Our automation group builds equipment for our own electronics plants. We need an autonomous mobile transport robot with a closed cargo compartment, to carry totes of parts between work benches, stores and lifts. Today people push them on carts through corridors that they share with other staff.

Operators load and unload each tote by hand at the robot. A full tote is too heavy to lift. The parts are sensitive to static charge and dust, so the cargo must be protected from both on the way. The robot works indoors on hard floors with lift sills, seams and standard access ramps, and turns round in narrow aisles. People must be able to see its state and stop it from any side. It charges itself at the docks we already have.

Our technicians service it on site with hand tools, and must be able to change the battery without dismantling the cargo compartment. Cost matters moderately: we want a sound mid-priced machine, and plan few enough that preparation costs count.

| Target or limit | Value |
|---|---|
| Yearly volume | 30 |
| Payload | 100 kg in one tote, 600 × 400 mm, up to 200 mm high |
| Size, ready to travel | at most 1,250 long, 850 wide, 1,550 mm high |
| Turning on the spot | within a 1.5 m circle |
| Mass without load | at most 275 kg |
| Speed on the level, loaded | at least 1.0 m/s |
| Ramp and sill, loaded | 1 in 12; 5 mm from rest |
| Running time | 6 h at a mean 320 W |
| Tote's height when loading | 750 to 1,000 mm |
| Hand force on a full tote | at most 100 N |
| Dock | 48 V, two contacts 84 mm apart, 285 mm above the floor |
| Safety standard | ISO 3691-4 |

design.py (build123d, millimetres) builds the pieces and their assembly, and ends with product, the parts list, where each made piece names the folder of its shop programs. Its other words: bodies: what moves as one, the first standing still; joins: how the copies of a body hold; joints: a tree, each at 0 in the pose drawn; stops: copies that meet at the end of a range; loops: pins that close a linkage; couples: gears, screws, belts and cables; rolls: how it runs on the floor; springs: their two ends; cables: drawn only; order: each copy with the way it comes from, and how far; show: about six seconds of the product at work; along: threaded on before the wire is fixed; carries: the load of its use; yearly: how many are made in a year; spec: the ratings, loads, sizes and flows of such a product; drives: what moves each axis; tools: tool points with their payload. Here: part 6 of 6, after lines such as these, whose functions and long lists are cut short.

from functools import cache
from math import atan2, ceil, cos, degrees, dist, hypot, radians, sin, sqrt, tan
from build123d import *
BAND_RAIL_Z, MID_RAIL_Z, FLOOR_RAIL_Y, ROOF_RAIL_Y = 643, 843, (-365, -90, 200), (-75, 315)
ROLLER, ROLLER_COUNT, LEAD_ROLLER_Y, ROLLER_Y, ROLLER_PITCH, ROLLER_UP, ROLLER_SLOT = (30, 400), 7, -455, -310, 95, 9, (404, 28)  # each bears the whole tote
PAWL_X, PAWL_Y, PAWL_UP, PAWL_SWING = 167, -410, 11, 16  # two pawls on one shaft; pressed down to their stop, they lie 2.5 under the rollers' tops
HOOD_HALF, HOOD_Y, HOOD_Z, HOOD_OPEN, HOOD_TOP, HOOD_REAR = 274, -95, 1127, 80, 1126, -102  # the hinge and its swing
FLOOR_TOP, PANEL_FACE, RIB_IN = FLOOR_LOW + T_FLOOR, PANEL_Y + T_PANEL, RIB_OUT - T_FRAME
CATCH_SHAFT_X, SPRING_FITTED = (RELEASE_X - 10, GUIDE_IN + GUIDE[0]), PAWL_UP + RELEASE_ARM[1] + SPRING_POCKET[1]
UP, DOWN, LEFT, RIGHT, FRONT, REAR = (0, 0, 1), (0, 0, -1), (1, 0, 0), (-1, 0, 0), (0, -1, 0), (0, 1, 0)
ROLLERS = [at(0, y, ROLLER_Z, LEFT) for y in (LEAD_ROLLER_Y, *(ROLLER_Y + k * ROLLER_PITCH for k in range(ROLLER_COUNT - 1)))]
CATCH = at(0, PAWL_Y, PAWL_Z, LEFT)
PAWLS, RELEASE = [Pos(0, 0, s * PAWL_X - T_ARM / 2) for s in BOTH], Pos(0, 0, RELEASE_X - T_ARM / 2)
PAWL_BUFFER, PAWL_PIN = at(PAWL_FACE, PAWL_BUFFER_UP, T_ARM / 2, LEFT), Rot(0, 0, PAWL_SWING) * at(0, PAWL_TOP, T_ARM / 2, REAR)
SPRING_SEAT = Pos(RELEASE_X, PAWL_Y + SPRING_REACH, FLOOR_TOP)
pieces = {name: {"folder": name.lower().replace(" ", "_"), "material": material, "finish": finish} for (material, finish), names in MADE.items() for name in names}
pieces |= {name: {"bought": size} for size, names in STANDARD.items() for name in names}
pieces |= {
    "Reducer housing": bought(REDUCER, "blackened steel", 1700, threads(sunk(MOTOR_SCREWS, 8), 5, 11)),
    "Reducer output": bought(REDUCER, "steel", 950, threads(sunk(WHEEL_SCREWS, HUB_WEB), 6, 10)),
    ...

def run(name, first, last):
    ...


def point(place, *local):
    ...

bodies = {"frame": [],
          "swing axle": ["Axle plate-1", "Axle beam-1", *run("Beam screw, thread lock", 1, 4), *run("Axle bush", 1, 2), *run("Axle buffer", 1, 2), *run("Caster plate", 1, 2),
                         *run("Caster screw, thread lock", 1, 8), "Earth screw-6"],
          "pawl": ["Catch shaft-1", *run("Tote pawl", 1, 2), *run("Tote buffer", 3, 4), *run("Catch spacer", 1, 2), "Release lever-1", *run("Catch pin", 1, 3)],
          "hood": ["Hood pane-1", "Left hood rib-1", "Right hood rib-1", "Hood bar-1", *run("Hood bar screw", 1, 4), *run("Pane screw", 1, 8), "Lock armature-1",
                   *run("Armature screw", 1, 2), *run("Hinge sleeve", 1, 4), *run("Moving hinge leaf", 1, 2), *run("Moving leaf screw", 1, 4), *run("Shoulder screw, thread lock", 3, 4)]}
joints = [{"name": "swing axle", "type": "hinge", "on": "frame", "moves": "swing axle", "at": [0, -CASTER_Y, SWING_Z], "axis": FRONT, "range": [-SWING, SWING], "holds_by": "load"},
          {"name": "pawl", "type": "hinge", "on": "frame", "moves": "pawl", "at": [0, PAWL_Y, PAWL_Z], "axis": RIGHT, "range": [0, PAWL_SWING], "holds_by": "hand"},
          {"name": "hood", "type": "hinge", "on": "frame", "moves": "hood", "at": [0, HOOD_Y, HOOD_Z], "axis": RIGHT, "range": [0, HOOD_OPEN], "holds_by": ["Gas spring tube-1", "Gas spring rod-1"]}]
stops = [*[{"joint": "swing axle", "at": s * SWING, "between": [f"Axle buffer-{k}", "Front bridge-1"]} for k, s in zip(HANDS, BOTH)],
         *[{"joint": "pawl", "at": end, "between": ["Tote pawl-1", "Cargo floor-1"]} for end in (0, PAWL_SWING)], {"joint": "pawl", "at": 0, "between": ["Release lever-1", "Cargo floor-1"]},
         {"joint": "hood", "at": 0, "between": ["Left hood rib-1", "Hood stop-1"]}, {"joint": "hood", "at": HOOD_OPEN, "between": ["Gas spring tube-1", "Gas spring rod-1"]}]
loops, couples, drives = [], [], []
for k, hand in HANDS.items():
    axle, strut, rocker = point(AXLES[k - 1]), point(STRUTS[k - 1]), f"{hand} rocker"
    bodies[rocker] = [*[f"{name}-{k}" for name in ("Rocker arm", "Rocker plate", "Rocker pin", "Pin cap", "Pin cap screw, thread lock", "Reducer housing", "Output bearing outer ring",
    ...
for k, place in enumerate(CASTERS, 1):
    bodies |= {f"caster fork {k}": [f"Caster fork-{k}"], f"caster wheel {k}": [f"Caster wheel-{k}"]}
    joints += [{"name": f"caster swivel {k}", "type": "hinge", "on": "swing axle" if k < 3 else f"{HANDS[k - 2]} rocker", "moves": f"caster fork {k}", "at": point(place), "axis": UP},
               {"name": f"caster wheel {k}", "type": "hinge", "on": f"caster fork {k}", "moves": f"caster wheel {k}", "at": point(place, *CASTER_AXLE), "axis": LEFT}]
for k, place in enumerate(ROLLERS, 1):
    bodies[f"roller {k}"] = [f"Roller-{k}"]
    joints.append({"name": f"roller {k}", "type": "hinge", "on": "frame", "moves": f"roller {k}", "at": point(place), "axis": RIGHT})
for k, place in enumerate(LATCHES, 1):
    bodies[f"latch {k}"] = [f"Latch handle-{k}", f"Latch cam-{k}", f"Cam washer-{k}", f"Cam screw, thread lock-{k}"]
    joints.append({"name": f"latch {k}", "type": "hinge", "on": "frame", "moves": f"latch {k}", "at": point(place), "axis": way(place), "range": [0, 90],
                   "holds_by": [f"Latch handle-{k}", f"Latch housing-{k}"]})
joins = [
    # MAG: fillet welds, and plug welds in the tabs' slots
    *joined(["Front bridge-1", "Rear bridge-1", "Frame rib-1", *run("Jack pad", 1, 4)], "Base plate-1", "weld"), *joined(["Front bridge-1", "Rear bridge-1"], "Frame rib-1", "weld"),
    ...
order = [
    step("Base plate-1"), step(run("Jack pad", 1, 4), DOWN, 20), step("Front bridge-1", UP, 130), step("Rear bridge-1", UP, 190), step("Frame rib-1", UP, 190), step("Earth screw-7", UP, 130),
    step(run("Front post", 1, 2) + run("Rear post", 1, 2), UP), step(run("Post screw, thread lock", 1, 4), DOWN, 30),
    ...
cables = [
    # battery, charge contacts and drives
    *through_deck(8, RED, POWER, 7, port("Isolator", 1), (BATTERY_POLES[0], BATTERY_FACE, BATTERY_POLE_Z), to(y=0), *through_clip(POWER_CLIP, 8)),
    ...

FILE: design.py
product = {
    "name": "Autonomous mobile transport robot", "yearly": 30, "pieces": pieces, "bodies": bodies, "joins": joins, "joints": joints, "loops": loops, "couples": couples, "drives": drives,
    "stops": stops, "springs": [{"copy": "Catch spring-1", "from": ["frame", point(SPRING_SEAT)], "to": ["pawl", point(SPRING_SEAT, 0, 0, SPRING_FITTED)]}],
    "rolls": {"along": FRONT, "wheels": [["left wheel", "Tyre-1"], ["right wheel", "Tyre-2"], *[[f"caster wheel {k}", f"Caster wheel-{k}"] for k in range(1, 5)]]},
    "tools": [{"on": "Cargo floor-1", "at": [0, FLOOR_RAIL_Y[1], FLOOR_TOP], "payload_kg": 100}],
    "carries": [{"on": run("Roller", 1, ROLLER_COUNT), "newtons": 1000}],
    "cables": cables, "order": order,
    "show": [{"light": True, "seconds": 0.5}, {"move": {"roll": 700}, "seconds": 1.6}, {"move": {"hood": HOOD_OPEN}, "seconds": 1},
             {"move": {"pawl": PAWL_SWING} | {f"roller {k}": 720 for k in range(1, ROLLER_COUNT + 1)}, "seconds": 0.6}, {"move": {"pawl": 0}, "seconds": 0.3},
             {"move": {"hood": 0}, "seconds": 1}, {"move": {"roll": 0}, "seconds": 1.6}],
    "spec": {"grams": 220000, "size": [1124, 770, 1375], "volts": 48, "watts": 320, "run_hours": 6,
             # The whole tote on the lead roller, and its blow on the pawls in a protective stop.
             "loads": [{"on": "Roller-1", "newtons": 1000, "way": DOWN, "at": point(ROLLERS[0], 0, ROLLER[0] / 2, 0)},
                       *[{"on": f"Tote pawl-{k}", "newtons": 500, "way": FRONT, "at": point(CATCH * pawl * PAWL_BUFFER)} for k, pawl in enumerate(PAWLS, 1)]]}}
